A regional education authority equips its secondary schools for a robotics course and buys by open tender. It needs a small phone-controlled robot car with a cardboard body, supplied as a kit. Pupils put it together, paint it, drive it from a phone, and then program it to follow a hand lamp. The body should look like an old coupé, with grille, wings over the wheels and windows.

Pupils work with a screwdriver, hex key, small spanners and white glue. They do not solder or cut. They change cells without tools, switch the car off with the body on, and pick it up by the roof. The body must come off without unplugging anything, since the electronics are part of the lesson. It goes to waste paper when it is worn out, and the rest is used again.

The cars run indoors on dry floors, and they meet walls and chair legs. The schools' phones run Android and pair by Bluetooth. The authority allows only primary cells that any shop sells, and no lithium packs. Finished cars are kept in storage trays, which set the size limits.

| Need | Target or limit |
|---|---|
| Quantity | 3,000 a year |
| Size, ready to drive | at most 250 long, 180 wide, 150 mm high |
| Mass with cells | at most 550 g |
| Added sensor modules | 100 g |
| Supply | 6 V |
| Speed, level floor, fresh cells | at least 0.5 m/s |
| Ramp, loaded | 1 in 8 |
| Driving time on one set of cells | at least 2 h |
| Lamp following | lamp up to 45° to either side |
| Wheel held fast | drive cuts itself off within 2 s |
| Price of a kit without cells | at most 40 dollars |

**Design reasoning**

**1. What the car must push**

I size the drive at the limits: 550 g plus 100 g of modules is 0.65 kg, or 6.4 N. On a 1 in 8 ramp that pulls back with 0.79 N. Rolling, taken as 3% of the weight, adds 0.19 N. The worst load on one wheel is half the weight, 3.2 N, with nothing on the third support.

**2. Two driven wheels and a castor**

Two wheels at different speeds steer the car and turn it on the spot. Four driven wheels would add two motors and two wheels (119 g) and save the castor and its standoffs (38 g). The estimated 490 g would become 571 g, over the limit.

The castor swivels 116 mm behind the axle. The cells lie ahead of it, 72 mm behind the axle. Cells and holder (108 g × 72 mm) and castor (31 g × 116 mm) give 11.4 kg·mm. That outweighs 100 g of modules at the very nose (8 kg·mm), so the tail stays down at rest.

**3. Gear motors from stock**

On a 65 mm wheel the ramp needs 0.98 N × 32.5 mm / 2 = 0.016 N·m a wheel. The common 1:48 plastic gear motor gives 0.02 N·m lastingly and 0.078 N·m at stall on a stiff 6 V. At 200 rpm it runs 0.68 m/s free. A 1:120 gearbox would pull harder but reach only 0.27 m/s.

The wheel stands 19 mm outside the gearbox. At 3.2 N the outer bore carries about 8 N on 5.4 × 1.3 mm, or 1.1 MPa, and the acetal shaft bends at about 6 MPa. ABS yields near 40 MPa and acetal stands about 20 MPa in lasting rotation, so both are low. The matching wheel comes with its tyre and presses onto the shaft.

**4. Motors under the deck**

With the gearboxes on top, the plate's underside would lie 18 mm above the floor, too low for a castor 33.75 mm high. Hung underneath, they put the deck at 46.75 mm and leave it free. Four 10 mm standoffs bring the castor to height. The tray then allows 103 mm for the body, which uses 84.6 mm.

Each gearbox sits between two T-shaped keys whose heads rest on the deck. Two M3 × 30 screws clamp keys and gearbox together: 24.8 mm of stack and a 4 mm nut. The screw heads end 1.1 mm short of the wheel's inboard face. The hub's socket bottoms on the shaft's end, which keeps that gap.

**5. One flat plate that takes the knocks**

A moulded chassis would need a tool that 3,000 a year hardly repays at this price. I laser-cut 3 mm acrylic and cut the keys from the offcuts. The brown masking paper stays on the plate and suits the card.

The gearboxes bear on the plate above the axle, so it spans the 116 mm from there to the castor. With all 6.4 N midway, the moment is 6.4 × 116 / 4 = 186 N·mm. Even on the narrowest section between them, 61 mm across the key slots, that is 2.0 MPa. Trebled at the slots' sharp corners it is 6 MPa, and acrylic breaks near 70 MPa.

The plate's nose stands 1 mm ahead of the bonnet, so a wall meets acrylic before card. Its wings span 159 mm, just over the tyres' 157 mm, and shield them from chair legs.

**6. A body that lifts off**

Glued to the plate, the body would shut in the cells. Screws would need a tool. Instead, four L-hooks drop through slots with the body 6 mm back, and it slides forward until their toes lie under the plate. A creased tongue at the cab's back then falls 2.5 mm into a slot and bars the way back. A finger lifts it.

When the car is picked up, the four hooks share 6.4 N, or 1.6 N each on average.

**7. Card pieces that pupils can fold**

All pieces are 1.5 mm card:

- **Body:** bonnet and both sides, with two windows in each, from one blank.
- **Grille:** curved, with five slots.
- **Roof:** one strip for the cab's front, roof and back, ending in the latch.
- **Fenders:** two curled arches, each locked into the side by three hooks and a turn of 5.3°, then glued. They clear the tyres by 4 mm.

Steel-rule dies cut and crease in one stroke. Laser cutting needs no dies, but I estimate about 3 dollars more a body at this volume. Both fenders come from one die and are curled opposite ways.

**8. Cells, switch and protection**

On the level each motor takes about 0.21 A and the electronics 0.1 A, so 2 h needs about 1.0 Ah. Four AAA cells hold little more than that at light load. Four AA cells hold about 2.5 Ah and lie side by side in a 63 × 58 mm holder.

The toggle switch stands on the deck, and its lever points down through the plate between the motors, where a finger reaches it.

A stalled motor draws about 1.15 A on fresh cells. The firmware stops a motor that takes over 0.7 A for a second. A resettable fuse in each motor's lead, which trips by 1 A, backs it up.

**9. Board, lamp sensors and leads**

One 68.6 × 86 mm board stands on 15 mm standoffs under the bonnet. It carries the controller, motor bridge and supply, with sockets for the Bluetooth module and added modules. A USB plug enters through the right front louvre.

Two photoresistors look out through the grille, splayed by 40°. Their holders screen each from a lamp on the other side. They stand 10 mm behind the grille, which leaves 4 mm while the body slides.

The grille's bars are 3 mm wide. At 6.3 mm they would shade both sensors from a lamp between about 20° and 32°. The hardest place for 3 mm bars is about 28°: there the near sensor has 0.24 of its face in the light and the far one 0.42. Times cos 12° and cos 68°, that is 0.23 against 0.16. With the body pushed over by its 0.75 mm of side play the worst is 0.22 against 0.18, at 25°.

Motor leads are tied to their cans and rise through 10 mm holes, which pass a plug 8.9 mm across its corners. The supply leads stay on the deck. No lead touches the body or crosses a moving joint.

**Making**

- Plate and keys: laser-cut acrylic; the keys are peeled.
- Body, grille, roof, fenders: four steel-rule dies; arches curled over forms.
- Board: FR4, etched, placed and soldered by the supplier.
- Bought: gear motors, wheels, castor, holder, switch, radio, plugs, standoffs and screws.
- Motor leads and the supply harness: soldered by the supplier.

**Assembly**

1. Drop the inner keys through the plate. Slide in each gear motor with its outer key and screws; run on the nuts.
2. Fit holder and switch.
3. Screw the castor to its standoffs, then to the plate.
4. Fit the board; plug in radio and leads; put in the cells.
5. Press on the wheels with the shaft's other end supported.
6. Fold the body; glue in grille and roof; hook in, turn and glue the fenders.
7. Drop the body on and push it forward until the latch falls.

To change cells, lift the latch, slide the body back and lift it off.

**Check against the brief**

| Target | Verdict |
|---|---|
| 3,000 a year | met: at about 12 kits a working day, the dies and laser work suit it |
| 250 × 180 × 150 mm | met: 222 × 159 × 131, castor trailing |
| 550 g | met on the estimate of 490 g; to be weighed |
| 100 g of modules | met for strength; room to be tested: the 19.5 mm of deck between board and holder also holds the switch and the motor leads; the plate needs holes to fix modules by, which aren't in the model yet |
| 6 V | met: four AA cells |
| 0.5 m/s | met by calculation: 0.68 × (1 − 0.003 / 0.078) = 0.65 loaded on a full 6 V, and about 0.6 after the drop in cells, fuses and bridge |
| Ramp 1 in 8 | met by calculation: 0.016 of 0.02 N·m; each motor then takes about 0.43 A and its fuse holds 0.5 A, so a long climb is to be tested; even with half the weight on the castor the tyres need a grip of only 0.98 / 3.2 = 0.31, and rubber on a dry floor gives 0.5 or more |
| 2 h | to be tested |
| Lamp to 45° | to be tested; by calculation the sensor on the lamp's side gets more light than the other at every angle up to 45°, but the firmware must level the two sensors first |
| Held wheel, 2 s | to be tested with the firmware; missed on nearly empty cells, where a stall draws less than its 0.7 A, and on any cells if a pupil's program leaves out the stall check, as even on fresh cells the fuse takes longer than 2 s at 1.15 A |
| 40 dollars | not costed, and to be priced part by part before release; die-cut card, stock motors, offcut keys and a shared fender die serve it |
| Hand tools, no soldering by pupils | met: cross-head and hex-socket screws, 5.5 and 8 mm nuts; the supplier cuts the pieces, and solders and ties the leads |
| Android phone by Bluetooth | to be tested: the HC-06 module pairs with Android, but the phone's app must still be chosen or written |
| Cells without tools, switch with body on | met by layout; finger room under the latch, at most 8 mm high, to be tested |
| Body off without unplugging | met, except for a programming cable, which passes through the louvre; question to the buyer: may pupils program with the body off? |
| Body to waste paper | met: its five pieces are card, joined with white glue; the rest stays whole for a new body |
| Lifting by the roof | to be tested: the glued seams carry it |
| Walls and chair legs | to be tested: the acrylic takes the knocks, and each wing has a 3 mm slot, which must go if a wing cracks there |

**Weak spots**

- The grille's 3 mm bars are about half as strong as 6.3 mm ones, and a finger may push one in. They need a cross-bar above the sensors' view, which isn't drawn yet.
- Two photoresistors of one type can differ by more than the 1.2 to 1 in light that is left at 25°. Unless the firmware levels their readings with the lamp straight ahead, the car may turn away from a lamp near that angle.
- On half-used cells a stall stays under 1 A, so the fuse is not sure to stop it. On nearly empty ones, at 0.9 V a cell against 1.6 V fresh, it draws about 1.15 × 0.9 / 1.6 = 0.65 A, too little for the firmware's limit as well. Pupils rewrite the firmware, and a motor left stalled gets hot. The board needs a stall cut-off that works without the program; its current limit has to be worked out for worn cells, and it adds a few parts.
- There are no encoders, so straight running depends on how well the motors match.
- Acrylic is brittle: a fall from a table may crack the plate. If a drop test does, the sheet must change to a tougher one, such as PETG.
- The motor bridge's pins must be checked against its data sheet before boards are ordered.

**Open points**

The model that follows does not have these yet:

- Stall cut-off: holds up the release of the whole car.
- Holes for modules: hold up the release of the chassis plate.
- Cross-bar in the grille: holds up the release of the grille and its die.

design.py (build123d, millimetres) builds the pieces and their assembly, and ends with product, the parts list, where each made piece names the folder of its shop programs. Its other words: bodies: what moves as one, the first standing still; joins: how the copies of a body hold; joints: a tree, each at 0 in the pose drawn; holds_by: the pair that keeps a setting, or hand, or load; flexible: thin and springy; couples: gears, screws, belts and cables; rolls: how it runs on the floor; cables: drawn only; order: each copy with the way it comes from, and how far; show: about six seconds of the product at work; along: threaded on before the wire is fixed; in_place: wound, tied or threaded where it sits; yearly: how many are made in a year; spec: the ratings, loads, sizes and flows of such a product; turn: leaves its place by turning; drives: what moves each axis; tools: tool points with their payload. Part 1 of 2:

FILE: design.py
"""Two-wheel robot car with a fold-up cardboard body. The nose points to -y, +x is the car's left."""

import math

from build123d import *


# Wheels, bought with the gear motors
WHEEL_D = 65
WHEEL_W = 25
TRACK = 132
RIM_D = 52
RIM_WALL = 1.4
RIM_DRAFT = 0.25  # radius gained toward the parting
BAND_H = 0.8  # band between the tyre's beads
LIP_R, LEDGE_R = 23.5, 21.5  # steps inside the rim's face
LEDGE_Z, SPOKE_Z, FACE_BACK_Z = 10.5, 11, 8.5  # from the wheel's middle plane
SPOKES = 5
SPOKE_TIP_W, SPOKE_ROOT_R, SPOKE_FILLET = 4.5, 10.5, 2.5
DIMPLE_D, DIMPLE_R = 1.6, 15
DISH_R, DISH_Z, DISH_WALL = 8, 7.5, 2
CAP_R, CAP_Z = 4.2, 9
BOSS_D, BOSS_CORE_D = 8.4, 3.2
SOCKET_DEPTH, SOCKET_LEAD = 8, 0.4  # for the TT motor's shaft
RIB_R, RIB_PITCH, RIB_GRIP = 0.4, 2, 0.2  # crush ribs, tight across the shaft's flats
TYRE_WALL, TYRE_CROWN, TYRE_SHOULDER = 2.6, 0.8, 4.5
TYRE_STRETCH = 1.2  # the bore is this much smaller than the rim
TREAD_BLOCKS, TREAD_DEPTH, TREAD_GROOVE, TREAD_SLANT, TREAD_STAGGER = 24, 1.1, 1.4, 15, 3
TREAD_RINGS, RING_DEPTH, TREAD_EDGE = (-6.6, -2.2, 2.2, 6.6), 1.2, 11
WHEEL_TURN = 12
AXLE_Y, AXLE_Z = 3, WHEEL_D / 2

# TT gear motor: the shaft is z, the inboard face lies on z = 0, the motor at -x
CASE_W, CASE_T, CASE_WALL, CASE_CORNER = 22.5, 18.8, 1.3, 5
CASE_FRONT, CASE_REAR, POCKET_REAR = 11.4, -25, -36.5
POCKET_T = 17.4
LUG_X, LUG_W, LUG_T = 14.3, 5.4, 3
MOUNT_X, MOUNT_PITCH, MOUNT_D = -20.5, 17.5, 3.2
CASE_SCREW_X, CASE_SCREW_Y, CASE_SCREW_D, CASE_SCREW_L = -22.3, 5.2, 2, 12
CASE_SCREW_HEAD_D, CASE_SCREW_HEAD_H, CASE_SCREW_SINK = 3.4, 1.4, 2.5
PEG_X, PEG_Y, PEG_D = 8, 8, 1.6
SHAFT_D, SHAFT_FLAT, SHAFT_OUT = 5.4, 3.7, 9
MODULE, BACKLASH, PINION_SHIFT = 0.5, 0.06, 0.25
MOTOR_TEETH, CROWN_TEETH, CROWN_FACE = 8, 24, 1
FIRST_TEETH, SECOND_TEETH = 9, 36
PINION_TEETH, WHEEL_TEETH = 15, 30  # the last two stages
GEAR_PIN_D, PLAY = 2, 0.1
GEAR_PIN_X = -MODULE * (PINION_TEETH + WHEEL_TEETH) / 2
CROWN_Z, SECOND_Z, THIRD_Z, OUTPUT_Z, GEAR_FACE = 5, 8.3, 12.2, 14.5, 2  # undersides of the gears
STRAP_W, STRAP_T = 7, 0.7  # holds the can in its pocket
CLEAT_X, CLEAT_L, CLEAT_W = -31, 2, 4  # an eye in each end of the strap hangs on one
CASE_MID = CASE_T / 2

# Size 130 motor: the shaft is z, the can's front lies on z = 0
CAN_D, CAN_FLAT, CAN_L, CAN_WALL = 20, 15, 20, 0.6
NOSE_D, NOSE_L, BUSH_D = 6, 1.6, 4.6
END_CAP_L, END_BOSS_D, END_BOSS_L = 5, 10, 2
ROTOR_SHAFT_D, ROTOR_OUT, MOTOR_PINION_L = 2, 9.3, 4
STACK_D, STACK_Z, STACK_L, AIR_GAP, POLES = 12.6, -14, 9, 0.4, 3
POLE_W, POLE_SHOE, COIL_T, COIL_L = 2, 1, 1.8, 2.5
COMMUTATOR_D, RISER_Z = 3.6, -18
BRUSH_Z, BRUSH_W, BRUSH_T, TAG_X, TAG_Y = -22, 2, 0.3, 5, 11.5
MOTOR_L = CAN_L + END_CAP_L + END_BOSS_L
TIE_Z, TIE_W, TIE_T, TIE_HEAD = -16.5, 2.5, 1, (5, 3.6, 4.7)  # takes the leads' pull off the tags
WIRE_D = 1.3  # 24 AWG

# Chassis plate: z = 0 is its underside
PLATE_T, PLATE_W = 3, 100
PLATE_OVER = 0.5  # extruded sheet is up to 0.3 thicker, and its two papers add 0.2
PLATE_NOSE, NOSE_R, NOSE_W = -77, 170, 104
WING_SPAN, WING_Y, WING_TIP_R = 160, -42, 1.5
WING_SLOT = ((49, -61), (66, -50))
WING_SLOT_W = 3
PLATE_TAIL, TAIL_R = 138, 28
M3, M3_CLEAR, PAN_HEAD, SUNK_HEAD_D = 3, 3.4, (5.6, 2.4), 6.72  # ISO 7045 and ISO 10642
SHORT_SCREW_L, KEY_SCREW_L, SUNK_SCREW_L = 6, 30, 10
LEAD_HOLE_AT, LEAD_HOLE_D = (28, 39.5), 10  # passes a motor's plug
KEY_W, KEY_HEAD_W, KEY_HEAD_H, KEY_END, KEY_PLAY = 14, 20, 4, 5, 0.3
NUT_AF, NUT_H, LOCK_NUT_H = 5.5, 2.4, 4  # ISO 10511 M3
NUT_ROOM = (13, 12)  # for a spanner or a short socket on the inner key's upper nut; narrower than the key, which stays in its slot
UNDER_Z = AXLE_Z + CASE_W / 2
DECK_Z = UNDER_Z + PLATE_T
CASE_X = PLATE_W / 2 - PLATE_T - CASE_T  # inboard face of a gearbox
KEY_Y = AXLE_Y - MOUNT_X

# Cardboard shell, cut and creased on steel-rule dies: z = 0 is the deck
CARD = 1.5
FOLD_R = 2 * CARD  # outside of a crease
BODY_W = 88
EAVE_Z, BONNET_SLOPE = 40, 25
BONNET_NOSE, BONNET_R = -76, 94
CAB_FRONT, CAB_BACK, BROW_Z = 30, 113, 70
ROOF_R, ROOF_BACK_R = 60, 20  # the roof is one arch, which springs from the brow's crease and curls down into the back
BROW_SLOPE, BACK_SLOPE = 38, 33  # at the two ends of the arch
ROOF_LAND = 1.6  # flat between crease and arch
ROOF_TAB = 12  # of each side, flush in the crown
CUT_R, RULE_GAP, SLIT = 0.5, 3, 0.2  # corners of the cutting rule, the narrowest opening, and the cut of a single rule
SILL_Z, WINDOW_TOP = 40.5, 69
FRONT_WINDOW = [(35.5, SILL_Z, 1), (70, SILL_Z, 1), (70, WINDOW_TOP, 1), (41, WINDOW_TOP, 22)]
REAR_WINDOW = [(80, SILL_Z, 1), (106, SILL_Z, 1), (106, WINDOW_TOP, 14), (80, WINDOW_TOP, 1)]
LOUVRE_SPANS = ((-55, -43), (-38, -32), (-28, -21))
LOUVRE_TOP, LOUVRE_FOOT, LOUVRE_SLOPE = 33, 5.5, 36
GRILLE_INSET, GRILLE_GAP, GRILLE_LAND, GRILLE_FLAP_END = 1, 0.3, 2, -55.5
GRILLE_SEAM = (10.5, 31.5)  # open stretch of each corner crease, from foot to top
SLOT_W, SLOT_PITCH, SLOT_FOOT, SLOT_PEAK, SLOTS = 8.3, 11.3, 10, 50.5, 5  # bars of 3 never hide a lamp from the photoresistor on its side
FENDER_R, FENDER_TOP, FENDER_SWEEP = 66, 24, 48.5
FENDER_WIDTHS = [(-FENDER_SWEEP, 7), (-40, 18), (-30, 25), (-16, 29.5), (0, 24), (24, 15), (FENDER_SWEEP, 7)]  # (angle from the top, width)
FLAP, FLAP_H, TAB_PLAY = 12, 36, 0.4  # glue flap of each side, inside the cab's back, from the outside of its crease
TONGUE_W, TONGUE_Z = 20, 46  # of the cab's front, which goes down through a notch in the bonnet's ridge
HOOK_W, HOOK_TOE, HOOK_DEPTH, HOOK_LEAD = 12, 6, 6, 2  # L-hooks go through their slots, and are pushed forward by the toe's length
HOOK_SLOT_W, END_PLAY = 3, 0.5
HOOK_YS, FENDER_HOOKS = (-26, 85), (-28, 0, 28)  # the body's under the plate; a fender's behind the side, as angles from its top
LATCH_W, LATCH_Z, LATCH_ANGLE, LATCH_DROP = 16, 8, 60, 2.5  # tongue of the cab's back, which falls into the plate and bars the way back
SIDE_X = BODY_W / 2
RIDGE_Z = EAVE_Z + SIDE_X * math.tan(math.radians(BONNET_SLOPE))
GRILLE_Y = BONNET_NOSE + BONNET_R  # axis of the grille's curve
GRILLE_R = BONNET_R - GRILLE_INSET
SIDE_FRONT = GRILLE_Y - math.sqrt(BONNET_R**2 - (SIDE_X - FOLD_R) ** 2)
HOOK_SLOT_L = HOOK_W + HOOK_TOE + 2 * END_PLAY
SLIT_Z = EAVE_Z - FOLD_R  # from here up a slit parts the bonnet from the cab's side
BONNET_BACK = CAB_FRONT + CARD - SLIT  # the cab's front stands on its rear edge
NOTCH_Y = CAB_FRONT - TAB_PLAY / 2
NOTCH_REACH = ((TONGUE_W + TAB_PLAY) / 2 + CARD * math.sin(math.radians(BONNET_SLOPE))) / math.cos(math.radians(BONNET_SLOPE))  # down each slope from the ridge
BACK_CREASE = CAB_BACK - CARD - FOLD_R  # where a side turns into its flap
BROW_RUN = FOLD_R * math.tan(math.radians(90 - BROW_SLOPE) / 2) + ROOF_LAND  # from the brow's corner to the arch
ROOF_Y = CAB_FRONT + BROW_RUN * math.cos(math.radians(BROW_SLOPE)) + ROOF_R * math.sin(math.radians(BROW_SLOPE))  # axis of the arch
ROOF_Z = BROW_Z + BROW_RUN * math.sin(math.radians(BROW_SLOPE)) + ROOF_R * (1 - math.cos(math.radians(BROW_SLOPE)))  # its crown
ROOF_MID = ROOF_R - CARD / 2
LATCH_REST, LATCH_TIP = (CAB_BACK - CARD + (LATCH_Z + depth) * math.tan(math.radians(LATCH_ANGLE)) for depth in (0, LATCH_DROP))  # y of its underside at the deck and at its end
FENDER_Z, FENDER_MID = FENDER_TOP - FENDER_R, FENDER_R - CARD / 2
FENDER_TURN = math.degrees(HOOK_TOE / FENDER_MID)  # locks its hooks
BONNET_SECTION = [(-SIDE_X, 0, 0), (-SIDE_X, EAVE_Z, FOLD_R), (0, RIDGE_Z, FOLD_R), (SIDE_X, EAVE_Z, FOLD_R), (SIDE_X, 0, 0)]
FLAP_SECTION = [(SIDE_X - FLAP, CAB_BACK - CARD, 0), (SIDE_X, CAB_BACK - CARD, FOLD_R), (SIDE_X, BACK_CREASE - CARD, 0)]

# Castor, one inch: z = 0 is the top of its plate, the wheel trails at +y
CASTOR_Y, CASTOR_TRAIL = 119, 13
CASTOR_PLATE, CASTOR_HOLES, CASTOR_SHEET = (38, 32), (30, 23), 1.2
CASTOR_WHEEL_D, CASTOR_WHEEL_W, CASTOR_AXLE_D = 25, 13, 4
RACE_D, RACE_H, KING_PIN_D = 22, 3.5, 5
STANDOFF_L = 10
CASTOR_H = UNDER_Z - STANDOFF_L

# Battery holder for four AA cells, which lie along y; its leads leave at the front
HOLDER_Y, HOLDER_W, HOLDER_L, HOLDER_H = 75, 63, 58, 16
HOLDER_WALL, HOLDER_FLOOR, CELL_PITCH = 1.5, 2, 15
CELL_D, CELL_L, CELL_PIP_D, CELL_PIP_L, TROUGH_D = 14.3, 50.3, 5.1, 1.2, 14.6  # IEC LR6
CONTACT_T, BUTTON_H, EYELET_D = 0.4, 0.6, 3
CONTACT_W, CONTACT_ROOM, SPRING_R = 10, 5, 4.2
CELL_XS = [(k - 1.5) * CELL_PITCH for k in range(4)]
CELL_WAYS = (1, -1, 1, -1)  # where each plus pole points along y
CELL_Z = HOLDER_FLOOR + CELL_D / 2
CONTACT_Y = HOLDER_L / 2 - HOLDER_WALL - CONTACT_T
HOLDER_SCREW_XS = (CELL_XS[0], CELL_XS[-1])

# Toggle switch, for panels to 4 thick, whose case stands on the deck and whose lever points down: z = 0 is the top of its case, the lever swings along x
SWITCH_AT, SWITCH_HOLE = (10, 37), 6.2
SWITCH_D, SWITCH_PITCH, SWITCH_BUSH = 6, 0.75, 9  # threaded bush
SWITCH_L, SWITCH_W, SWITCH_H = 13.2, 7.9, 9.7  # case
SWITCH_LEVER, SWITCH_TIP, SWITCH_REST = 10.5, 3, -12.5
SWITCH_TX, SWITCH_TERM_W, SWITCH_TERM_T, SWITCH_TERM_L = (-4.7, 0), 2, 0.8, 4.2  # terminals
SWITCH_NUT, SWITCH_NUT_H = 8, 2
SWITCH_PIVOT = SWITCH_BUSH - 0.35 * SWITCH_D

# Circuit board, and the places of what is plugged into it: (x, y, turn)
BOARD_Y, BOARD_SIZE = -16.5, (68.6, 86)
BOARD_T, BOARD_CORNER, BOARD_HOLE = 1.6, 5, 3.2
BOARD_HOLES = [(side * x, y) for x, y in ((22, -33), (20, 28)) for side in (-1, 1)]  # it fits one way round
BOARD_STANDOFF_L = 15
BOARD_Z = DECK_Z + BOARD_STANDOFF_L
XH_PITCH, XH_END, XH_DEPTH, XH_H, XH_WALL, XH_PLUG_TOP = 2.5, 2.45, 5.75, 7, 0.75, 9.8  # JST XH
XH_FRONT, XH_FLOOR, XH_KEY = 2.35, 2, 1  # from the row of pins to the keyed wall; floor; width of a key
XH_MID = XH_FRONT - XH_DEPTH / 2
PIN, PIN_GRIP, PIN_HOLE, PIN_TAIL = 0.64, 0.04, 1, 3.4
MOTOR_WAYS, POWER_WAYS = 2, 3
MOTOR_SOCKETS = [(29, 18, 90), (-29, 18, -90)]
POWER_SOCKET = (0, 38, 180)
RADIO_SOCKET, RADIO_WAYS, HEADER_PITCH, HEADER_H = (-7, -11, 90), 4, 2.54, 8.5
RADIO_SIZE = (15.5, 37, 1.6)
SPARE_SOCKET, SPARE_WAYS, ISP_HEADER = (30, -11, 90), 8, (-5, 0.5, 0)  # for added modules, and for the boot loader
USB_SOCKET = (-31.5, -32, -90)  # USB Micro-B; its plug goes in through the right side's front louvre
LDR_SPLAY = 40  # sets each cell behind a slot of the grille, and lets its holder screen it from a lamp on the other side
LDR_D, LDR_T, LDR_H, LDR_PITCH, LDR_LEG, LDR_REACH, LDR_HOLE = 5, 2, 3.5, 3.4, 0.5, 5, 0.7
LDR_HOLDER, LDR_SHADE, LDR_GRIP = (7, 9.5, 7), 1, 0.06  # right-angle holder for a 5 mm LED; the cell lies behind its mouth, tight in its bore
LDR_PLACES = [(side * 6, -38, side * LDR_SPLAY) for side in (1, -1)]
PLUG_Z = BOARD_Z + BOARD_T + XH_PLUG_TOP
LEAD_BEND = 5

UP = (Align.CENTER, Align.CENTER, Align.MIN)
DOWN = (Align.CENTER, Align.CENTER, Align.MAX)


def polar(radius, degrees):
    return radius * math.cos(math.radians(degrees)), radius * math.sin(math.radians(degrees))


def rounded(corners):
    """A face from corners (u, v, radius)."""
    with BuildSketch(mode=Mode.PRIVATE) as sketch:
        with BuildLine():
            Polyline(*[c[:2] for c in corners], close=True)
        make_face()
        for u, v, radius in corners:
            if radius:
                fillet(sketch.vertices().sort_by_distance((u, v, 0))[0], radius)
    return sketch.sketch


def inside(corners):
    """The inner face of a strip of card whose outer face runs clockwise through corners (u, v, radius)."""
    ways = [(Vector(*b[:2]) - Vector(*a[:2])).normalized() for a, b in zip(corners, corners[1:])]
    normals = [Vector(w.Y, -w.X) for w in ways]
    shifts = [(a + b) * (CARD / (1 + a.dot(b))) for a, b in zip(normals[:1] + normals, normals + normals[-1:])]
    return [(u + s.X, v + s.Y, max(radius - CARD, 0)) for (u, v, radius), s in zip(corners, shifts)]


def folded(corners):
    """The section of a folded strip of card."""
    return rounded(corners + inside(corners)[::-1])


# ---------------------------------------------------------------- shell


def band(centre, inner, outer, start, end):
    """A piece of a ring about centre (y, z), between two angles from its top."""
    at = lambda radius, angle: Vector(centre) + Vector(polar(radius, 90 - angle))
    arcs = [Edge.make_three_point_arc(*[at(radius, angle) for angle in (a, (a + b) / 2, b)]) for radius, a, b in ((inner, start, end), (outer, end, start))]
    return Face(Wire([arcs[0], Edge.make_line(arcs[0] @ 1, arcs[1] @ 0), arcs[1], Edge.make_line(arcs[1] @ 1, arcs[0] @ 0)]))


def roof_section():
    """Outer face (y, z) of the roof strip: up the front, over the arch and down the back. Each curve is given by the corner of its tangents."""
    run, rise = polar(BROW_RUN + ROOF_R * math.tan(math.radians(BROW_SLOPE + BACK_SLOPE) / 2), BROW_SLOPE)
    y, z = CAB_FRONT + run, BROW_Z + rise
    shoulder = z - (CAB_BACK - y) * math.tan(math.radians(BACK_SLOPE))
    return [(CAB_FRONT, EAVE_Z, 0), (CAB_FRONT, BROW_Z, FOLD_R), (y, z, ROOF_R), (CAB_BACK, shoulder, ROOF_BACK_R), (CAB_BACK, 0, 0)]


def crown(length, inner, outer):
    """So much of the roof's arch, about its crown."""
    half = math.degrees(length / 2 / ROOF_MID)
    return band((ROOF_Y, ROOF_Z - ROOF_R), inner, outer, -half, half)


def side_wall():
    """A side (y, z) without its openings: the wall under the eave, the cab's side on whose edge the roof strip lies, and the hooks."""
    (front, *_), *arch = inside(roof_section())
    with BuildSketch(mode=Mode.PRIVATE) as wall:
        with Locations((SIDE_FRONT, 0)):
            Rectangle(front - SIDE_FRONT, SLIT_Z, align=(Align.MIN, Align.MIN))
        add(rounded([(front, 0, 0), *arch]))
        add(crown(ROOF_TAB, ROOF_R - 2 * CARD, ROOF_R))
        for outline in body_hooks():
            add(rounded(outline))
        with Locations((BACK_CREASE, 0)):  # room for the flap's crease, and the slit over it
            Rectangle(2 * FOLD_R, FLAP_H + SLIT, align=(Align.MIN, Align.MIN), mode=Mode.SUBTRACT)
    return wall.sketch


def louvres():
    foot = lambda y: LOUVRE_FOOT + (y - LOUVRE_SPANS[0][0]) * math.tan(math.radians(LOUVRE_SLOPE))
    return [[(a, foot(a), CUT_R), (b, foot(b), CUT_R), (b, LOUVRE_TOP, CUT_R), (a, LOUVRE_TOP, CUT_R)] for a, b in LOUVRE_SPANS]


def fender_slots():
    """They follow the fender's curve, and lie under it."""
    half, top = math.degrees((HOOK_W / 2 + END_PLAY) / FENDER_MID), FENDER_R + PLAY
    return [band((0, FENDER_Z), top - HOOK_SLOT_W, top, angle - half, angle + half + FENDER_TURN) for angle in FENDER_HOOKS]


def side_openings():
    return [*map(rounded, (FRONT_WINDOW, REAR_WINDOW, *louvres())), *fender_slots()]


def hook(at, wall):
    """Outline (along, up) of an L-hook for a wall of that thickness, from front to rear. Its tip is tapered to find the slot, and its toe is ramped."""
    front, rear = at - HOOK_W / 2, at + HOOK_W / 2
    toe, sole = front - HOOK_TOE, -wall - HOOK_DEPTH
    corners = [(front, -wall), (toe + HOOK_LEAD, -wall), (toe, -wall - HOOK_LEAD / 2), (toe, sole + HOOK_LEAD), (toe + HOOK_LEAD, sole), (rear - HOOK_LEAD, sole), (rear, sole + HOOK_LEAD)]
    return [(front, 0, 0), *[(u, v, CUT_R) for u, v in corners], (rear, 0, 0)]


def body_hooks():
    """They pass under the thickest plate."""
    return [hook(y, PLATE_T + PLATE_OVER) for y in HOOK_YS]


def fender_hook(at):
    return hook(at, CARD + TAB_PLAY / 2)


def latch_section():
    """Underside (y, z) of the latch, from its tip up into the cab's back. Its crease springs it down; a finger lifts it to free the shell."""
    return [(LATCH_TIP, -LATCH_DROP, 0), (CAB_BACK - CARD, LATCH_Z, FOLD_R), (CAB_BACK - CARD, LATCH_Z + FOLD_R, 0)]


def make_body():
    """Bonnet and both sides, folded from one blank. A flap at the rear of each side is glued inside the cab's back."""
    with BuildPart() as body:
        with BuildSketch(Plane.XZ.offset(-BONNET_BACK)):
            add(folded(BONNET_SECTION))
        extrude(amount=BONNET_BACK - BONNET_NOSE + CARD)
        with BuildSketch():  # the front edge follows the grille
            with Locations((0, GRILLE_Y)):
                Circle(BONNET_R)
            with Locations((0, SIDE_FRONT)):
                Rectangle(BODY_W, BONNET_R, align=(Align.CENTER, Align.MIN))
        extrude(amount=ROOF_Z, mode=Mode.INTERSECT)
        with BuildSketch(Plane.XZ.offset(-NOTCH_Y)):  # notch for the roof's tongue, cut square to each slope
            with Locations(Location((0, RIDGE_Z), -BONNET_SLOPE)):
                Rectangle(NOTCH_REACH, 2 * CARD, align=(Align.MIN, Align.MAX))
            mirror(about=Plane.YZ)
        extrude(amount=CARD, dir=(0, 1, 0), mode=Mode.SUBTRACT)
        sides = (Plane.YZ.offset(SIDE_X - CARD), Plane.YZ.offset(-SIDE_X))
        with BuildSketch(*sides):
            add(side_wall())
        extrude(amount=CARD, dir=(1, 0, 0))
        with BuildSketch():
            add(folded(FLAP_SECTION))
            mirror(about=Plane.YZ)
        extrude(amount=FLAP_H, dir=(0, 0, 1))
        with BuildSketch(*sides):
            add(side_openings())
        extrude(amount=CARD, dir=(1, 0, 0), mode=Mode.SUBTRACT)
    return body.part


def grille_corner():
    """The angle at which the grille's curve ends, and the corner (x, y) where its land meets the side."""
    x = SIDE_X - CARD
    reach = GRILLE_LAND + FOLD_R
    angle = math.degrees(math.asin(x / math.hypot(GRILLE_R, reach)) - math.atan(reach / GRILLE_R))
    return angle, (x, GRILLE_Y - math.sqrt(GRILLE_R**2 + reach**2 - x**2))


def grille_section():
    angle, (x, y) = grille_corner()
    nose = GRILLE_Y - GRILLE_R / math.cos(math.radians(angle))
    return [(x, GRILLE_FLAP_END, 0), (x, y, FOLD_R), (0, nose, GRILLE_R), (-x, y, FOLD_R), (-x, GRILLE_FLAP_END, 0)]


def grille_top(x):
    """Its gable falls from just under the ridge to the glue flaps, which end under the eaves."""
    peak, flap = RIDGE_Z - CARD / math.cos(math.radians(BONNET_SLOPE)) - GRILLE_GAP, EAVE_Z - FOLD_R * 2 / 3
    return max(peak + (flap - peak) * abs(x) / (SIDE_X - FOLD_R), flap)


def grille_slots():
    """For each slot: its place along the curve, and its outline (across, z), whose top follows the gable."""
    slots = []
    for k in range(SLOTS):
        along = (k - (SLOTS - 1) / 2) * SLOT_PITCH
        top = lambda u: SLOT_PEAK - abs(along + u) * math.tan(math.radians(BONNET_SLOPE))
        a, b = -SLOT_W / 2, SLOT_W / 2
        slots.append((along, [(a, SLOT_FOOT, CUT_R), (b, SLOT_FOOT, CUT_R), (b, top(b), CUT_R), (a, top(a), CUT_R)]))
    return slots


def make_grille():
    with BuildPart() as grille:
        with BuildSketch():
            add(folded(grille_section()))
        extrude(amount=RIDGE_Z)
        with BuildSketch(Plane.XZ):  # gable
            half = [(SIDE_X, 0, 0), *[(x, grille_top(x), 0) for x in (SIDE_X, SIDE_X - FOLD_R)]]
            add(rounded([*half, (0, grille_top(0), CARD), *[(-u, v, r) for u, v, r in half[::-1]]]))
        extrude(amount=BONNET_R, both=True, mode=Mode.INTERSECT)
        for along, outline in grille_slots():
            c, s = polar(1, math.degrees(along / GRILLE_R))
            with BuildSketch(Plane((GRILLE_R * s, GRILLE_Y - GRILLE_R * c, 0), x_dir=(c, s, 0), z_dir=(s, -c, 0))):
                add(rounded(outline))
            extrude(amount=2 * CARD, both=True, mode=Mode.SUBTRACT)
        angle, (x, y) = grille_corner()
        with BuildSketch(Plane.XY.offset(GRILLE_SEAM[0])):  # seams: each takes out the corner's round
            with Locations((x - FOLD_R, y + FOLD_R * math.tan(math.radians(45 - angle / 2)))):
                Polygon((0, 0), polar(2 * FOLD_R, angle - 90), polar(2 * FOLD_R, 0), align=None)
            offset(amount=(RULE_GAP - math.radians(90 - angle) * (FOLD_R - CARD / 2)) / 2, kind=Kind.INTERSECTION)
            mirror(about=Plane.YZ)
        extrude(amount=GRILLE_SEAM[1] - GRILLE_SEAM[0], mode=Mode.SUBTRACT)
    return grille.part


def front_foot():
    """Half of the lower edge (x, z) of the cab's front, from its tongue out along the bonnet's slope."""
    x = TONGUE_W / 2
    return [(x - HOOK_LEAD, TONGUE_Z, CUT_R), (x, TONGUE_Z + HOOK_LEAD, CUT_R), (x, RIDGE_Z - x * math.tan(math.radians(BONNET_SLOPE)), 0), (SIDE_X, EAVE_Z, 0)]


def make_roof():
    """Front, arched roof and back of the cab: one strip, which starts astride the bonnet and ends in the latch."""
    with BuildPart() as roof:
        with BuildSketch(Plane.YZ):
            add(folded(roof_section()))
        extrude(amount=SIDE_X, both=True)
        with BuildSketch(Plane.YZ.offset(SIDE_X), Plane.YZ.offset(-SIDE_X)):  # notches for the sides' tabs
            add(crown(ROOF_TAB + TAB_PLAY, ROOF_R - 2 * CARD, ROOF_R + CARD))
        extrude(amount=CARD, both=True, mode=Mode.SUBTRACT)
        with BuildSketch(Plane.XZ.offset(-CAB_FRONT)):
            add(rounded(front_foot() + [(-x, z, r) for x, z, r in front_foot()[::-1]]))
        extrude(amount=CARD, dir=(0, 1, 0), mode=Mode.SUBTRACT)
        with BuildSketch(Plane.XZ.offset(-CAB_BACK)):  # the latch hangs in a notch
            Rectangle(LATCH_W + 2 * RULE_GAP, 2 * (LATCH_Z + FOLD_R))
        extrude(amount=CARD, mode=Mode.SUBTRACT)
        with BuildSketch(Plane.YZ):
            add(folded(latch_section()))
        extrude(amount=LATCH_W / 2, both=True)
    return roof.part


def fender_edge():
    """The fender's outer edge in its flat blank, as (length from the top, width)."""
    return Edge.make_spline([(math.radians(angle) * FENDER_MID, width) for angle, width in FENDER_WIDTHS])


def make_left_fender():
    """Its axis is x; x = 0 is the side wall's outer face. Its ends stand just over the deck, which bars it from turning back."""
    ray = lambda along, x: [(x, *polar(r, 90 - math.degrees(along / FENDER_MID))) for r in (FENDER_R - 2 * CARD, FENDER_R + CARD)]
    edge = [fender_edge() @ (k / 24) for k in range(25)]
    top = Plane((0, 0, FENDER_MID), x_dir=(0, 1, 0), z_dir=(0, 0, -1))
    with BuildPart() as ring:
        with BuildSketch(Plane.YZ):
            Circle(FENDER_R)
            Circle(FENDER_R - CARD, mode=Mode.SUBTRACT)
        extrude(amount=SIDE_X, both=True)
    with BuildPart() as tab:
        with BuildSketch(top):
            add(rounded(fender_hook(0)))
        extrude(amount=2 * CARD, both=True)
        add(ring.part, mode=Mode.INTERSECT)
    with BuildPart() as arch:
        loft([Face(Wire.make_polygon([*ray(p.X, 0), *ray(p.X, p.Y)[::-1]])) for p in edge])  # outline, cut square to the card
        add(ring.part, mode=Mode.INTERSECT)
        with Locations(*[Rot(-angle, 0, 0) for angle in FENDER_HOOKS]):
            add(tab.part)
    return arch.part


def make_right_fender():
    with BuildPart() as arch:
        add(mirror(make_left_fender(), about=Plane.YZ, mode=Mode.PRIVATE))
    return arch.part


# ---------------------------------------------------------------- chassis


def grid(width, length, y=0):
    return [(u * width / 2, y + v * length / 2) for u in (-1, 1) for v in (-1, 1)]


BOARD_POSTS = [(x, y + BOARD_Y) for x, y in BOARD_HOLES]
CASTOR_POSTS = grid(*CASTOR_HOLES, CASTOR_Y)


def make_chassis_plate():
    """Extruded acrylic, with its brown masking paper left on."""
    half = PLATE_W / 2
    shoulder = (NOSE_W / 2, PLATE_NOSE + NOSE_R - math.sqrt(NOSE_R**2 - (NOSE_W / 2) ** 2))
    with BuildPart() as plate:
        with BuildSketch() as outline:
            with BuildLine():
                nose = RadiusArc((0, PLATE_NOSE), shoulder, -NOSE_R)
                TangentArc(shoulder, (WING_SPAN / 2, WING_Y), tangent=nose % 1)
                Polyline((WING_SPAN / 2, WING_Y), (half, WING_Y), (half, PLATE_TAIL), (0, PLATE_TAIL), (0, PLATE_NOSE))
            make_face()
            for corner, radius in (((WING_SPAN / 2, WING_Y), WING_TIP_R), ((half, WING_Y), PLATE_T), ((half, PLATE_TAIL), TAIL_R)):
                fillet(outline.vertices().sort_by_distance((*corner, 0))[0], radius)
            SlotArc(Edge.make_line(*WING_SLOT), WING_SLOT_W, mode=Mode.SUBTRACT)
            with Locations((half, KEY_Y)):  # outer key
                Rectangle(2 * PLATE_T, KEY_W + KEY_PLAY, mode=Mode.SUBTRACT)
            with Locations((CASE_X + KEY_PLAY, KEY_Y)):  # inner key
                Rectangle(PLATE_T + 3 * KEY_PLAY, KEY_W + KEY_PLAY, align=(Align.MAX, Align.CENTER), mode=Mode.SUBTRACT)
            with Locations((CASE_X - PLATE_T / 2, KEY_Y)):
                RectangleRounded(NUT_ROOM[0] + PLATE_T / 2, NUT_ROOM[1], 1, align=(Align.MAX, Align.CENTER), mode=Mode.SUBTRACT)
            with Locations(*[(SIDE_X - CARD / 2, y + HOOK_TOE / 2) for y in HOOK_YS]):  # the body's hooks
                RectangleRounded(HOOK_SLOT_W, HOOK_SLOT_L, CUT_R, mode=Mode.SUBTRACT)
            with Locations(LEAD_HOLE_AT):
                Circle(LEAD_HOLE_D / 2, mode=Mode.SUBTRACT)
            mirror(about=Plane.YZ)
            with Locations((0, LATCH_REST)):  # the latch lies on this slot's front edge, and butts on its rear wall
                RectangleRounded(LATCH_W + HOOK_SLOT_W, inside(latch_section())[0][0] + END_PLAY - LATCH_REST, CUT_R, align=(Align.CENTER, Align.MIN), mode=Mode.SUBTRACT)
        extrude(amount=PLATE_T)
        with Locations(*BOARD_POSTS, *CASTOR_POSTS, *[(x, HOLDER_Y) for x in HOLDER_SCREW_XS]):
            Hole(M3_CLEAR / 2)
        with Locations(SWITCH_AT):
            Hole(SWITCH_HOLE / 2)
    return plate.part


def make_motor_key():
    """The origin lies midway between its slots, which take up the plate's thickness; the head rests on the deck."""
    deck, foot = DECK_Z - AXLE_Z, -MOUNT_PITCH / 2 - KEY_END
    half = [(KEY_W / 2, foot, 2), (KEY_W / 2, deck, 0), (KEY_HEAD_W / 2, deck, 0), (KEY_HEAD_W / 2, deck + KEY_HEAD_H, 1.5)]
    with BuildPart() as key:
        with BuildSketch():
            add(rounded(half + [(-u, v, r) for u, v, r in half[::-1]]))
            with GridLocations(0, MOUNT_PITCH, 1, 2):
                SlotCenterToCenter(2 * PLATE_OVER, M3_CLEAR, rotation=90, mode=Mode.SUBTRACT)
        extrude(amount=PLATE_T)
    return key.part


# ---------------------------------------------------------------- wheel, bought as one unit

SHAFT_END_Z = CASE_X + CASE_T + SHAFT_OUT - TRACK / 2  # in the hub
BOSS_END_Z = SHAFT_END_Z - SOCKET_DEPTH


def two_flats(diameter, across):
    """A round section with two flats, which face along y."""
    with BuildSketch(mode=Mode.PRIVATE) as section:
        Circle(diameter / 2)
        Rectangle(diameter + 1, across, mode=Mode.INTERSECT)
    return section.sketch


def make_hub():
    """The axis is z, the spokes face +z, z = 0 is the middle of the rim."""
    r, w = RIM_D / 2, WHEEL_W / 2
    bead, band, bore, back = w - TYRE_WALL, r + BAND_H, r - RIM_WALL, DISH_Z - DISH_WALL
    with BuildPart() as hub:
        with BuildSketch(Plane.XZ):
            add(rounded([
                (0, BOSS_END_Z, 0), (BOSS_D / 2, BOSS_END_Z, 0), (BOSS_D / 2 + RIM_DRAFT, back, 1),
                (DISH_R + 1, back, 1), (DISH_R + 1 + RIM_DRAFT, FACE_BACK_Z, 0.8), (bore - RIM_DRAFT, FACE_BACK_Z, 0.8),
                (bore, -w, 0), (r - RIM_DRAFT / 4, -w, 0.5), (r, -bead, 0.4), (band - RIM_DRAFT / 2, -bead, 0), (band, 0, 0),
                (band - RIM_DRAFT / 2, bead, 0), (r, bead, 0.4), (r - RIM_DRAFT / 4, w, 0.5), (LIP_R + RIM_DRAFT, w, 0.5), (LIP_R, LEDGE_Z, 0.8),
                (LEDGE_R, LEDGE_Z, 0), (DISH_R + DISH_WALL, SPOKE_Z, 0), (DISH_R, SPOKE_Z, 0.8), (DISH_R - 1, DISH_Z, 0.8),
                (CAP_R + RIM_DRAFT, DISH_Z, 0.8), (CAP_R, CAP_Z, 0.5), (0, CAP_Z, 0),
            ]))
        revolve(axis=Axis.Z)
        with BuildSketch(Plane.XY.offset(FACE_BACK_Z)):  # windows round a five-pointed star
            Circle(LEDGE_R)
            star = []
            for k in range(SPOKES):
                turn, tip = 90 + k * 360 / SPOKES, math.degrees(SPOKE_TIP_W / 2 / LIP_R)
                star += [(*polar(LIP_R, turn - tip), 0), (*polar(LIP_R, turn + tip), 0), (*polar(SPOKE_ROOT_R, turn + 180 / SPOKES), SPOKE_FILLET)]
            add(rounded(star), mode=Mode.SUBTRACT)
        extrude(amount=w, mode=Mode.SUBTRACT)
        with Locations((0, 0, SPOKE_Z)):
            with PolarLocations(DIMPLE_R, SPOKES, start_angle=90):
                Sphere(DIMPLE_D / 2, mode=Mode.SUBTRACT)
        with BuildSketch(Plane.XY.offset(BOSS_END_Z)):  # socket for the TT motor's shaft
            add(two_flats(SHAFT_D + PLAY, SHAFT_FLAT + PLAY))
        extrude(amount=SOCKET_DEPTH, mode=Mode.SUBTRACT)
        chamfer(hub.faces().sort_by(Axis.Z)[0].inner_wires()[0].edges(), SOCKET_LEAD)
        with Locations((0, 0, SHAFT_END_Z)):  # two crush ribs on each flat, with a lead-in
            with GridLocations(RIB_PITCH, SHAFT_FLAT - RIB_GRIP + 2 * RIB_R, 2, 2):
                Cylinder(RIB_R, SOCKET_DEPTH - 4 * SOCKET_LEAD, align=DOWN)
                with Locations((0, 0, 4 * SOCKET_LEAD - SOCKET_DEPTH)):
                    Cone(RIB_R / 2, RIB_R, 2 * SOCKET_LEAD, align=DOWN)
        with Locations((0, 0, SHAFT_END_Z)):
            Cone(BOSS_CORE_D / 2, BOSS_CORE_D / 2 - RIM_DRAFT, CAP_Z - DISH_WALL - SHAFT_END_Z, align=UP, mode=Mode.SUBTRACT)
    return hub.part


def make_tyre():
    """A hollow carcass with five staggered rows of tread blocks."""
    r, w, g = WHEEL_D / 2, WHEEL_W / 2, TREAD_GROOVE / 2
    shoulder, bore = r - TYRE_CROWN, (RIM_D - TYRE_STRETCH) / 2
    with BuildPart() as sipes:  # one across each row; the outer two run over the shoulders
        with BuildSketch(Plane.YZ.offset(r - TYRE_SHOULDER)):
            for row, (low, high) in enumerate(zip((-TREAD_EDGE, *TREAD_RINGS), (*TREAD_RINGS, TREAD_EDGE))):
                lean = (high - low) / 2 * math.tan(math.radians(TREAD_SLANT)) * (-1) ** row
                u = TREAD_STAGGER / 2 * (-1) ** row
                Polygon((u - lean - g, low), (u - lean + g, low), (u + lean + g, high), (u + lean - g, high), align=None)
        extrude(amount=2 * TYRE_SHOULDER)
        with BuildSketch(Plane.XZ) as floor:
            Rectangle(WHEEL_D - 2 * TREAD_DEPTH, WHEEL_W)
            chamfer(floor.vertices(), TYRE_SHOULDER - TREAD_DEPTH / 2)
        extrude(amount=w, both=True, mode=Mode.SUBTRACT)
    with BuildPart() as tyre:
        with BuildSketch(Plane.XZ) as section:
            with BuildLine():
                ThreePointArc((shoulder, -w), (r, 0), (shoulder, w))
                Polyline((shoulder, w), (bore, w), (bore, -w), (shoulder, -w))
            make_face()
            fillet(section.vertices().group_by(Axis.X)[-1], TYRE_SHOULDER)
            with Locations(*[(r, z) for z in TREAD_RINGS]):
                Rectangle(2 * RING_DEPTH, TREAD_GROOVE, mode=Mode.SUBTRACT)
            RectangleRounded(WHEEL_D - 2 * TYRE_WALL, WHEEL_W - 2 * TYRE_WALL, TYRE_SHOULDER - 1.5, mode=Mode.SUBTRACT)  # hollow
        revolve(axis=Axis.Z)
        with PolarLocations(0, TREAD_BLOCKS, start_angle=180 / TREAD_BLOCKS):
            add(sipes.part, mode=Mode.SUBTRACT)
    return tyre.part


# ---------------------------------------------------------------- TT gear motor, bought as one unit


def gear(teeth, shift=0):
    """Involute teeth of 20 degrees; the first points along x."""
    pitch = MODULE * teeth / 2
    base, tip, root = pitch * math.cos(math.radians(20)), pitch + MODULE * (1 + shift), pitch - MODULE * (1.25 - shift)
    involute = lambda r: math.sqrt((r / base) ** 2 - 1) - math.acos(base / r)
    thick = MODULE * (math.pi / 2 + 2 * shift * math.tan(math.radians(20))) - BACKLASH
    half = lambda r: math.degrees(thick / 2 / pitch + involute(pitch) - involute(max(r, base)))
    low = max(base, root)
    radii = (low, (2 * low + tip) / 3, tip)
    flanks = []
    for k in range(teeth):
        turn = k * 360 / teeth
        up, down = [polar(r, turn - half(r)) for r in radii], [polar(r, turn + half(r)) for r in radii[::-1]]
        gap = [down[-1], polar(root, turn + half(low)), polar(root, turn + 360 / teeth - half(low)), polar(low, turn + 360 / teeth - half(low))]
        flanks += [Edge.make_three_point_arc(*up), Edge.make_line(up[-1], down[0]), Edge.make_three_point_arc(*down)]
        flanks += [Edge.make_line(a, b) for a, b in zip(gap, gap[1:]) if math.dist(a, b) > 1e-6]
    return Face(Wire(flanks))


def case_half():
    """What both halves share: the outer face lies on z = 0, the seam at z = CASE_MID."""
    motor_axis = Plane.YZ.shift_origin((0, 0, CASE_MID))
    with BuildPart() as half:
        w = CASE_W / 2
        with BuildSketch():
            add(rounded([(CASE_REAR, -w, 0), (CASE_FRONT, -w, CASE_CORNER), (CASE_FRONT, w, CASE_CORNER), (CASE_REAR, w, 0)]))
        extrude(amount=CASE_MID)
        chamfer(half.faces().sort_by(Axis.Z)[0].edges(), 0.5)
        with BuildSketch(Plane.XY.offset(CASE_WALL)):  # room for the gears
            w, front, rear, corner = w - CASE_WALL, CASE_FRONT - CASE_WALL, CASE_REAR + CASE_WALL, CASE_CORNER - CASE_WALL
            add(rounded([(rear, -w, 0), (front, -w, corner), (front, w, corner), (rear, w, 0)]))
            for side in (-1, 1):
                with Locations((MOUNT_X, side * MOUNT_PITCH / 2), (CASE_SCREW_X, side * (CASE_SCREW_Y + 0.5))):
                    Circle(MOUNT_D / 2 + 1, mode=Mode.SUBTRACT)
                with Locations((PEG_X, side * PEG_Y)):
                    Circle(PEG_D, mode=Mode.SUBTRACT)
        extrude(amount=CASE_MID, mode=Mode.SUBTRACT)
        with BuildSketch(motor_axis.offset(CASE_REAR)):  # pocket for the motor
            add(two_flats(CASE_W, POCKET_T))
            add(two_flats(CAN_D + PLAY, CAN_FLAT + PLAY), mode=Mode.SUBTRACT)
            Rectangle(CASE_W, CASE_T, align=(Align.CENTER, Align.MAX), mode=Mode.INTERSECT)
        extrude(amount=POCKET_REAR - CASE_REAR)
        with BuildSketch(motor_axis.offset(CASE_REAR)):
            Circle((NOSE_D + PLAY) / 2)
        extrude(amount=NOSE_L + PLAY, mode=Mode.SUBTRACT)
        with Locations((CLEAT_X, 0, 0)):  # cleat for the strap
            Box(CLEAT_L, CLEAT_W, CASE_MID - POCKET_T / 2, align=UP)
        with BuildSketch(Plane.XY.offset(CASE_MID)):  # front lug
            right = LUG_X + LUG_W / 2
            add(rounded([(CASE_FRONT, -LUG_W / 2, 0), (right, -LUG_W / 2, 1.5), (right, LUG_W / 2, 1.5), (CASE_FRONT, LUG_W / 2, 0)]))
        extrude(amount=-LUG_T / 2)
        with Locations((LUG_X, 0), (MOUNT_X, MOUNT_PITCH / 2), (MOUNT_X, -MOUNT_PITCH / 2)):
            Hole(MOUNT_D / 2)
        Hole((SHAFT_D + PLAY) / 2)
        with Locations((GEAR_PIN_X, 0, CASE_WALL / 2)):
            Cylinder(GEAR_PIN_D / 2, CASE_MID, align=UP, mode=Mode.SUBTRACT)
    return half.part


def make_inner_case():
    with BuildPart() as case:
        add(case_half())
        for x, top, bore, floor in ((0, SECOND_Z, SHAFT_D + PLAY, 0), (GEAR_PIN_X, CROWN_Z, GEAR_PIN_D, CASE_WALL / 2)):  # bearing bosses
            with Locations((x, 0, floor)):
                Cylinder(bore / 2 + 1, top - PLAY - floor, align=UP)
                Cylinder(bore / 2, CASE_MID, align=UP, mode=Mode.SUBTRACT)
        with Locations((PEG_X, PEG_Y, CASE_MID), (PEG_X, -PEG_Y, CASE_MID)):
            Cylinder(PEG_D / 2, PEG_D, align=UP)
        with Locations((CASE_SCREW_X, CASE_SCREW_Y, CASE_MID), (CASE_SCREW_X, -CASE_SCREW_Y, CASE_MID)):
            Hole(CASE_SCREW_D / 2, CASE_MID - CASE_WALL)
    return case.part


def make_outer_case():
    with BuildPart() as case:
        add(mirror(case_half(), about=Plane.XY.offset(CASE_MID), mode=Mode.PRIVATE))
        with Locations((PEG_X, PEG_Y, CASE_MID), (PEG_X, -PEG_Y, CASE_MID)):
            Cylinder(PEG_D / 2, PEG_D + PLAY, align=UP, mode=Mode.SUBTRACT)
        with Locations((CASE_SCREW_X, CASE_SCREW_Y, CASE_T), (CASE_SCREW_X, -CASE_SCREW_Y, CASE_T)):
            CounterBoreHole(CASE_SCREW_D / 2 + PLAY, CASE_SCREW_HEAD_D / 2 + PLAY, CASE_SCREW_SINK)
    return case.part


def make_gear_pin():
    with BuildPart() as pin:
        Cylinder(GEAR_PIN_D / 2, CASE_T - CASE_WALL)
    return pin.part


def make_output_shaft():
    with BuildPart() as shaft:
        with Locations((0, 0, CASE_MID)):
            Cylinder(SHAFT_D / 2, CASE_T + 2 * SHAFT_OUT)
        chamfer(shaft.edges().filter_by(GeomType.CIRCLE), 0.3)
        with Locations((0, 0, -SHAFT_OUT / 2), (0, 0, CASE_T + SHAFT_OUT / 2)):  # two flats at each end
            with GridLocations(0, SHAFT_FLAT + SHAFT_D, 1, 2):
                Box(SHAFT_D, SHAFT_D, SHAFT_OUT, mode=Mode.SUBTRACT)
        with BuildSketch(Plane.XY.offset(OUTPUT_Z)):
            add(gear(WHEEL_TEETH, -PINION_SHIFT))
        extrude(amount=CASE_T - CASE_WALL - PLAY - OUTPUT_Z)
    return shaft.part


def stepped_gear(wheel, pinion, height, bore):
    with BuildPart() as step:
        with BuildSketch():
            add(wheel)
        extrude(amount=GEAR_FACE)
        with BuildSketch():
            add(gear(pinion, PINION_SHIFT))
        extrude(amount=height)
        Hole((bore + PLAY) / 2)
    return step.part


def make_second_gear():
    return stepped_gear(gear(SECOND_TEETH, -PINION_SHIFT), PINION_TEETH, OUTPUT_Z - PLAY - SECOND_Z, SHAFT_D)


def make_third_gear():
    return stepped_gear(gear(WHEEL_TEETH, -PINION_SHIFT), PINION_TEETH, CASE_T - CASE_WALL - PLAY - THIRD_Z, GEAR_PIN_D)


def make_crown_gear():
    pitch_r = MODULE * CROWN_TEETH / 2
    pitch_z = CASE_MID - MODULE * MOTOR_TEETH / 2 - CROWN_Z
    root, tip = pitch_z - 1.25 * MODULE, pitch_z + 0.8 * MODULE
    half = lambda z: MODULE * math.pi / 4 - BACKLASH - (z - pitch_z) * math.tan(math.radians(24))
    with BuildPart() as tooth:
        with BuildSketch(Plane.YZ.offset(pitch_r - CROWN_FACE / 4)):
            Polygon((-half(root), root), (half(root), root), (half(tip), tip), (-half(tip), tip), align=None)
        extrude(amount=CROWN_FACE)
    with BuildPart() as crown:
        Cylinder(pitch_r + CROWN_FACE, root, align=UP)
        with PolarLocations(0, CROWN_TEETH):
            add(tooth.part)
        with BuildSketch():
            add(gear(FIRST_TEETH, PINION_SHIFT))
        extrude(amount=THIRD_Z - PLAY - CROWN_Z)
        Hole((GEAR_PIN_D + PLAY) / 2)
    return crown.part


def make_motor_strap():
    rear, front = CASE_REAR - MOTOR_L, CLEAT_X + 2 * CLEAT_L
    with BuildPart() as strap:
        with BuildSketch(Plane.XZ):
            out, inner = POCKET_T / 2 + STRAP_T, POCKET_T / 2
            add(rounded([(front, -out, 0), (front, -inner, 0), (rear, -inner, 3), (rear, inner, 3), (front, inner, 0), (front, out, 0), (rear - STRAP_T, out, 3 + STRAP_T), (rear - STRAP_T, -out, 3 + STRAP_T)]))
        extrude(amount=STRAP_W / 2, both=True)
        with Locations((CLEAT_X, 0, 0)):
            Box(CLEAT_L, CLEAT_W + PLAY, 2 * CASE_T, mode=Mode.SUBTRACT)
        with Locations(Location((rear, 0, 0), (0, 90, 0))):
            Cylinder(ROTOR_SHAFT_D, 3 * STRAP_T, mode=Mode.SUBTRACT)
    return strap.part


def make_motor_can():
    with BuildPart() as can:
        with BuildSketch():
            add(two_flats(CAN_D, CAN_FLAT))
        extrude(amount=-CAN_L)
        with BuildSketch(Plane.XY.offset(-CAN_WALL)):
            add(two_flats(CAN_D - 2 * CAN_WALL, CAN_FLAT - 2 * CAN_WALL))
        extrude(amount=-CAN_L, mode=Mode.SUBTRACT)
        Cylinder(NOSE_D / 2, NOSE_L, align=UP)
        Hole(BUSH_D / 2)
    return can.part


def make_motor_bush():
    with BuildPart() as bush:
        Cylinder(BUSH_D / 2, NOSE_L + CAN_WALL, align=DOWN)
        Hole(ROTOR_SHAFT_D / 2 + PLAY / 4)
    return bush.part


def make_motor_magnet():
    with BuildPart() as magnet:
        with BuildSketch(Plane.XY.offset(STACK_Z - 1)):
            Circle(CAN_D / 2 - CAN_WALL)
            Circle(STACK_D / 2 + AIR_GAP, mode=Mode.SUBTRACT)
            Rectangle(CAN_D, STACK_D - 1, align=(Align.MIN, Align.CENTER), mode=Mode.INTERSECT)
        extrude(amount=STACK_L + 2)
    return magnet.part


def brush_path(side):
    """Outline of a brush leaf, from the commutator out to its solder tag."""
    r, knee = COMMUTATOR_D / 2, -CAN_FLAT / 2 + 2
    points = [(r, r), (r, knee), (TAG_X, knee), (TAG_X, -TAG_Y), (TAG_X + BRUSH_T, -TAG_Y), (TAG_X + BRUSH_T, knee + BRUSH_T), (r + BRUSH_T, knee + BRUSH_T), (r + BRUSH_T, r)]
    return rounded([(side * x, y, 0) for x, y in points])


def brush(side):
    with BuildPart() as leaf:
        with BuildSketch(Plane.XY.offset(BRUSH_Z)):
            add(brush_path(side))
        extrude(amount=BRUSH_W / 2, both=True)
    return leaf.part


def make_motor_brush():
    return brush(1)


def make_motor_end_cap():
    with BuildPart() as cap:
        with BuildSketch(Plane.XY.offset(-CAN_L)):
            add(two_flats(CAN_D, CAN_FLAT))
        extrude(amount=-END_CAP_L)
        fillet(cap.faces().sort_by(Axis.Z)[0].edges(), 1)
        with Locations((0, 0, -CAN_L)):
            Cylinder(END_BOSS_D / 2, END_CAP_L + END_BOSS_L, align=DOWN)
            Cylinder(END_BOSS_D / 2, END_CAP_L - 1, align=DOWN, mode=Mode.SUBTRACT)
        add([brush(1), brush(-1)], mode=Mode.SUBTRACT)
        Hole(ROTOR_SHAFT_D / 2 + PLAY / 4, MOTOR_L)
    return cap.part

def make_armature():
    """Shaft and three-pole stack."""
    with BuildPart() as armature:
        with BuildSketch(Plane.XY.offset(STACK_Z)):
            Circle(STACK_D / 2)
            Circle(STACK_D / 2 - POLE_SHOE, mode=Mode.SUBTRACT)
            with PolarLocations(STACK_D / 2, POLES, start_angle=180 / POLES):
                Rectangle(4 * POLE_SHOE, POLE_W, mode=Mode.SUBTRACT)
            with PolarLocations(0, POLES):
                Rectangle(STACK_D / 2 - POLE_SHOE / 2, POLE_W, align=(Align.MIN, Align.CENTER))
            Circle(COMMUTATOR_D / 2)
        extrude(amount=STACK_L)
        with Locations((0, 0, ROTOR_OUT)):
            Cylinder(ROTOR_SHAFT_D / 2, ROTOR_OUT + MOTOR_L + STRAP_T, align=DOWN)
        with Locations((0, 0, STACK_Z + STACK_L)):  # thrust sleeve
            Cylinder(COMMUTATOR_D / 2, -STACK_Z - STACK_L - CAN_WALL - PLAY, align=UP)
    return armature.part


def make_armature_coil():
    with BuildPart() as coil:
        with BuildSketch(Plane.YZ.offset(COMMUTATOR_D / 2 + PLAY)):
            with Locations((0, STACK_Z + STACK_L / 2)):
                RectangleRounded(POLE_W + 2 * COIL_T, STACK_L + 2 * COIL_T, COIL_T)
                Rectangle(POLE_W, STACK_L, mode=Mode.SUBTRACT)
        extrude(amount=COIL_L)
    return coil.part


def make_commutator():
    with BuildPart() as commutator:
        with Locations((0, 0, STACK_Z)):
            Cylinder(COMMUTATOR_D / 2, STACK_Z + CAN_L + END_CAP_L - 1 - PLAY, align=DOWN)
        with Locations((0, 0, RISER_Z)):  # risers for the coil ends
            Cylinder(COMMUTATOR_D, 1)
        Hole(ROTOR_SHAFT_D / 2, MOTOR_L)
    return commutator.part


def make_motor_pinion():
    with BuildPart() as pinion:
        with BuildSketch():
            add(gear(MOTOR_TEETH).rotate(Axis.Z, 180 / MOTOR_TEETH))
        extrude(amount=-MOTOR_PINION_L)
        Hole(ROTOR_SHAFT_D / 2)
    return pinion.part


def make_motor_capacitor():
    """A ceramic disc whose two legs span the motor's tags."""
    with BuildPart() as capacitor:
        with Locations(Location((0, 0, 0), (0, 90, 0))):
            Cylinder(LDR_LEG / 2, 2 * TAG_X)
        with Locations(Location((0, 0, 0), (90, 0, 0))):
            Cylinder(2.2, 1.8)
        fillet(capacitor.faces().filter_by(Plane.XZ).edges(), 0.6)
    return capacitor.part


# ---------------------------------------------------------------- castor

CASTOR_AXLE_Z = CASTOR_WHEEL_D / 2 - CASTOR_H
FORK_Z = -CASTOR_SHEET - RACE_H
FORK_GAP = CASTOR_WHEEL_W + 1
CASTOR_AXLE = Location((0, CASTOR_TRAIL, CASTOR_AXLE_Z), (0, 90, 0))


def make_castor_plate():
    with BuildPart() as plate:
        with BuildSketch():
            RectangleRounded(*CASTOR_PLATE, 4)
        extrude(amount=-CASTOR_SHEET)
        with Locations(*grid(*CASTOR_HOLES)):
            Hole(M3_CLEAR / 2)
        with Locations((0, 0, -CASTOR_SHEET)):  # upper ball race and king pin
            Cone(RACE_D / 2 - 1, RACE_D / 2, RACE_H / 2 - PLAY, align=DOWN)
            Cylinder(KING_PIN_D / 2, RACE_H + CASTOR_SHEET + PLAY, align=DOWN)
        with Locations((0, 0, FORK_Z - CASTOR_SHEET - PLAY)):  # riveted head
            Cone(KING_PIN_D / 2, KING_PIN_D / 2 + 1.5, CASTOR_SHEET, align=DOWN)
    return plate.part


def make_castor_fork():
    with BuildPart() as fork:
        with BuildSketch(Plane.XZ):  # crown and two legs
            with Locations((0, FORK_Z - CASTOR_H)):
                RectangleRounded(FORK_GAP + 2 * CASTOR_SHEET, 2 * CASTOR_H, 2 * CASTOR_SHEET)
                RectangleRounded(FORK_GAP, 2 * (CASTOR_H - CASTOR_SHEET), CASTOR_SHEET, mode=Mode.SUBTRACT)
        extrude(amount=CASTOR_H, both=True)
        with BuildSketch(Plane.YZ):
            r, eye = RACE_D / 2 - 1, CASTOR_AXLE_D
            add(rounded([(-r, FORK_Z, 0), (-r, FORK_Z - RACE_H, 0), (CASTOR_TRAIL - eye / 2, CASTOR_AXLE_Z - eye, 3), (CASTOR_TRAIL + 1.5 * eye, CASTOR_AXLE_Z - eye, 3), (r, FORK_Z, 0)]))
        extrude(amount=CASTOR_H, both=True, mode=Mode.INTERSECT)
        with Locations((0, 0, FORK_Z)):  # lower ball race
            Cone(RACE_D / 2, RACE_D / 2 - 1, RACE_H / 2, align=UP)
        Hole(KING_PIN_D / 2 + PLAY)
        with Locations(CASTOR_AXLE):
            Cylinder(CASTOR_AXLE_D / 2, FORK_GAP)
            with Locations(*[(0, 0, side * (FORK_GAP / 2 + 1.5 * CASTOR_SHEET)) for side in (-1, 1)]):  # rivet heads
                Cylinder(CASTOR_AXLE_D / 2 + 1, CASTOR_SHEET)
    return fork.part


def make_castor_wheel():
    with BuildPart() as wheel:
        Cylinder(CASTOR_WHEEL_D / 2, CASTOR_WHEEL_W)
        fillet(wheel.edges().filter_by(GeomType.CIRCLE), 2.5)
        Cylinder(CASTOR_AXLE_D, FORK_GAP - 4 * PLAY)
        Hole(CASTOR_AXLE_D / 2 + PLAY)
    return wheel.part


# ---------------------------------------------------------------- battery and switch


def make_battery_tray():
    room = HOLDER_L - 2 * HOLDER_WALL
    with BuildPart() as tray:
        with BuildSketch():
            RectangleRounded(HOLDER_W, HOLDER_L, 1)
        extrude(amount=HOLDER_H)
        with BuildSketch(Plane.XZ):  # a trough for each cell, whose lips hold it in
            with Locations(*[(x, HOLDER_FLOOR + TROUGH_D / 2) for x in CELL_XS]):
                Circle(TROUGH_D / 2)
                Rectangle(CELL_D - 0.8, HOLDER_H, align=(Align.CENTER, Align.MIN))
        extrude(amount=room / 2, both=True, mode=Mode.SUBTRACT)
        with Locations((0, 0, HOLDER_FLOOR)):
            Box(HOLDER_W - 2 * HOLDER_WALL, HOLDER_L / 3, HOLDER_H, align=UP, mode=Mode.SUBTRACT)
            with GridLocations(0, room - CONTACT_ROOM, 1, 2):
                Box(HOLDER_W - 2 * HOLDER_WALL, CONTACT_ROOM, HOLDER_H, align=UP, mode=Mode.SUBTRACT)
        with Locations((0, 0, CELL_Z)):  # room for fingers
            Box(2 * HOLDER_W, HOLDER_L / 3, HOLDER_H, align=UP, mode=Mode.SUBTRACT)
        with Locations(*[(x, 0, HOLDER_FLOOR) for x in HOLDER_SCREW_XS]):
            CounterSinkHole(M3_CLEAR / 2, SUNK_HEAD_D / 2, counter_sink_angle=90)
        with Locations(*[Location((x, HOLDER_L / 2, CELL_Z), (90, 0, 0)) for x in HOLDER_SCREW_XS]):
            Cylinder(EYELET_D / 2, 3 * HOLDER_WALL, mode=Mode.SUBTRACT)
    return tray.part
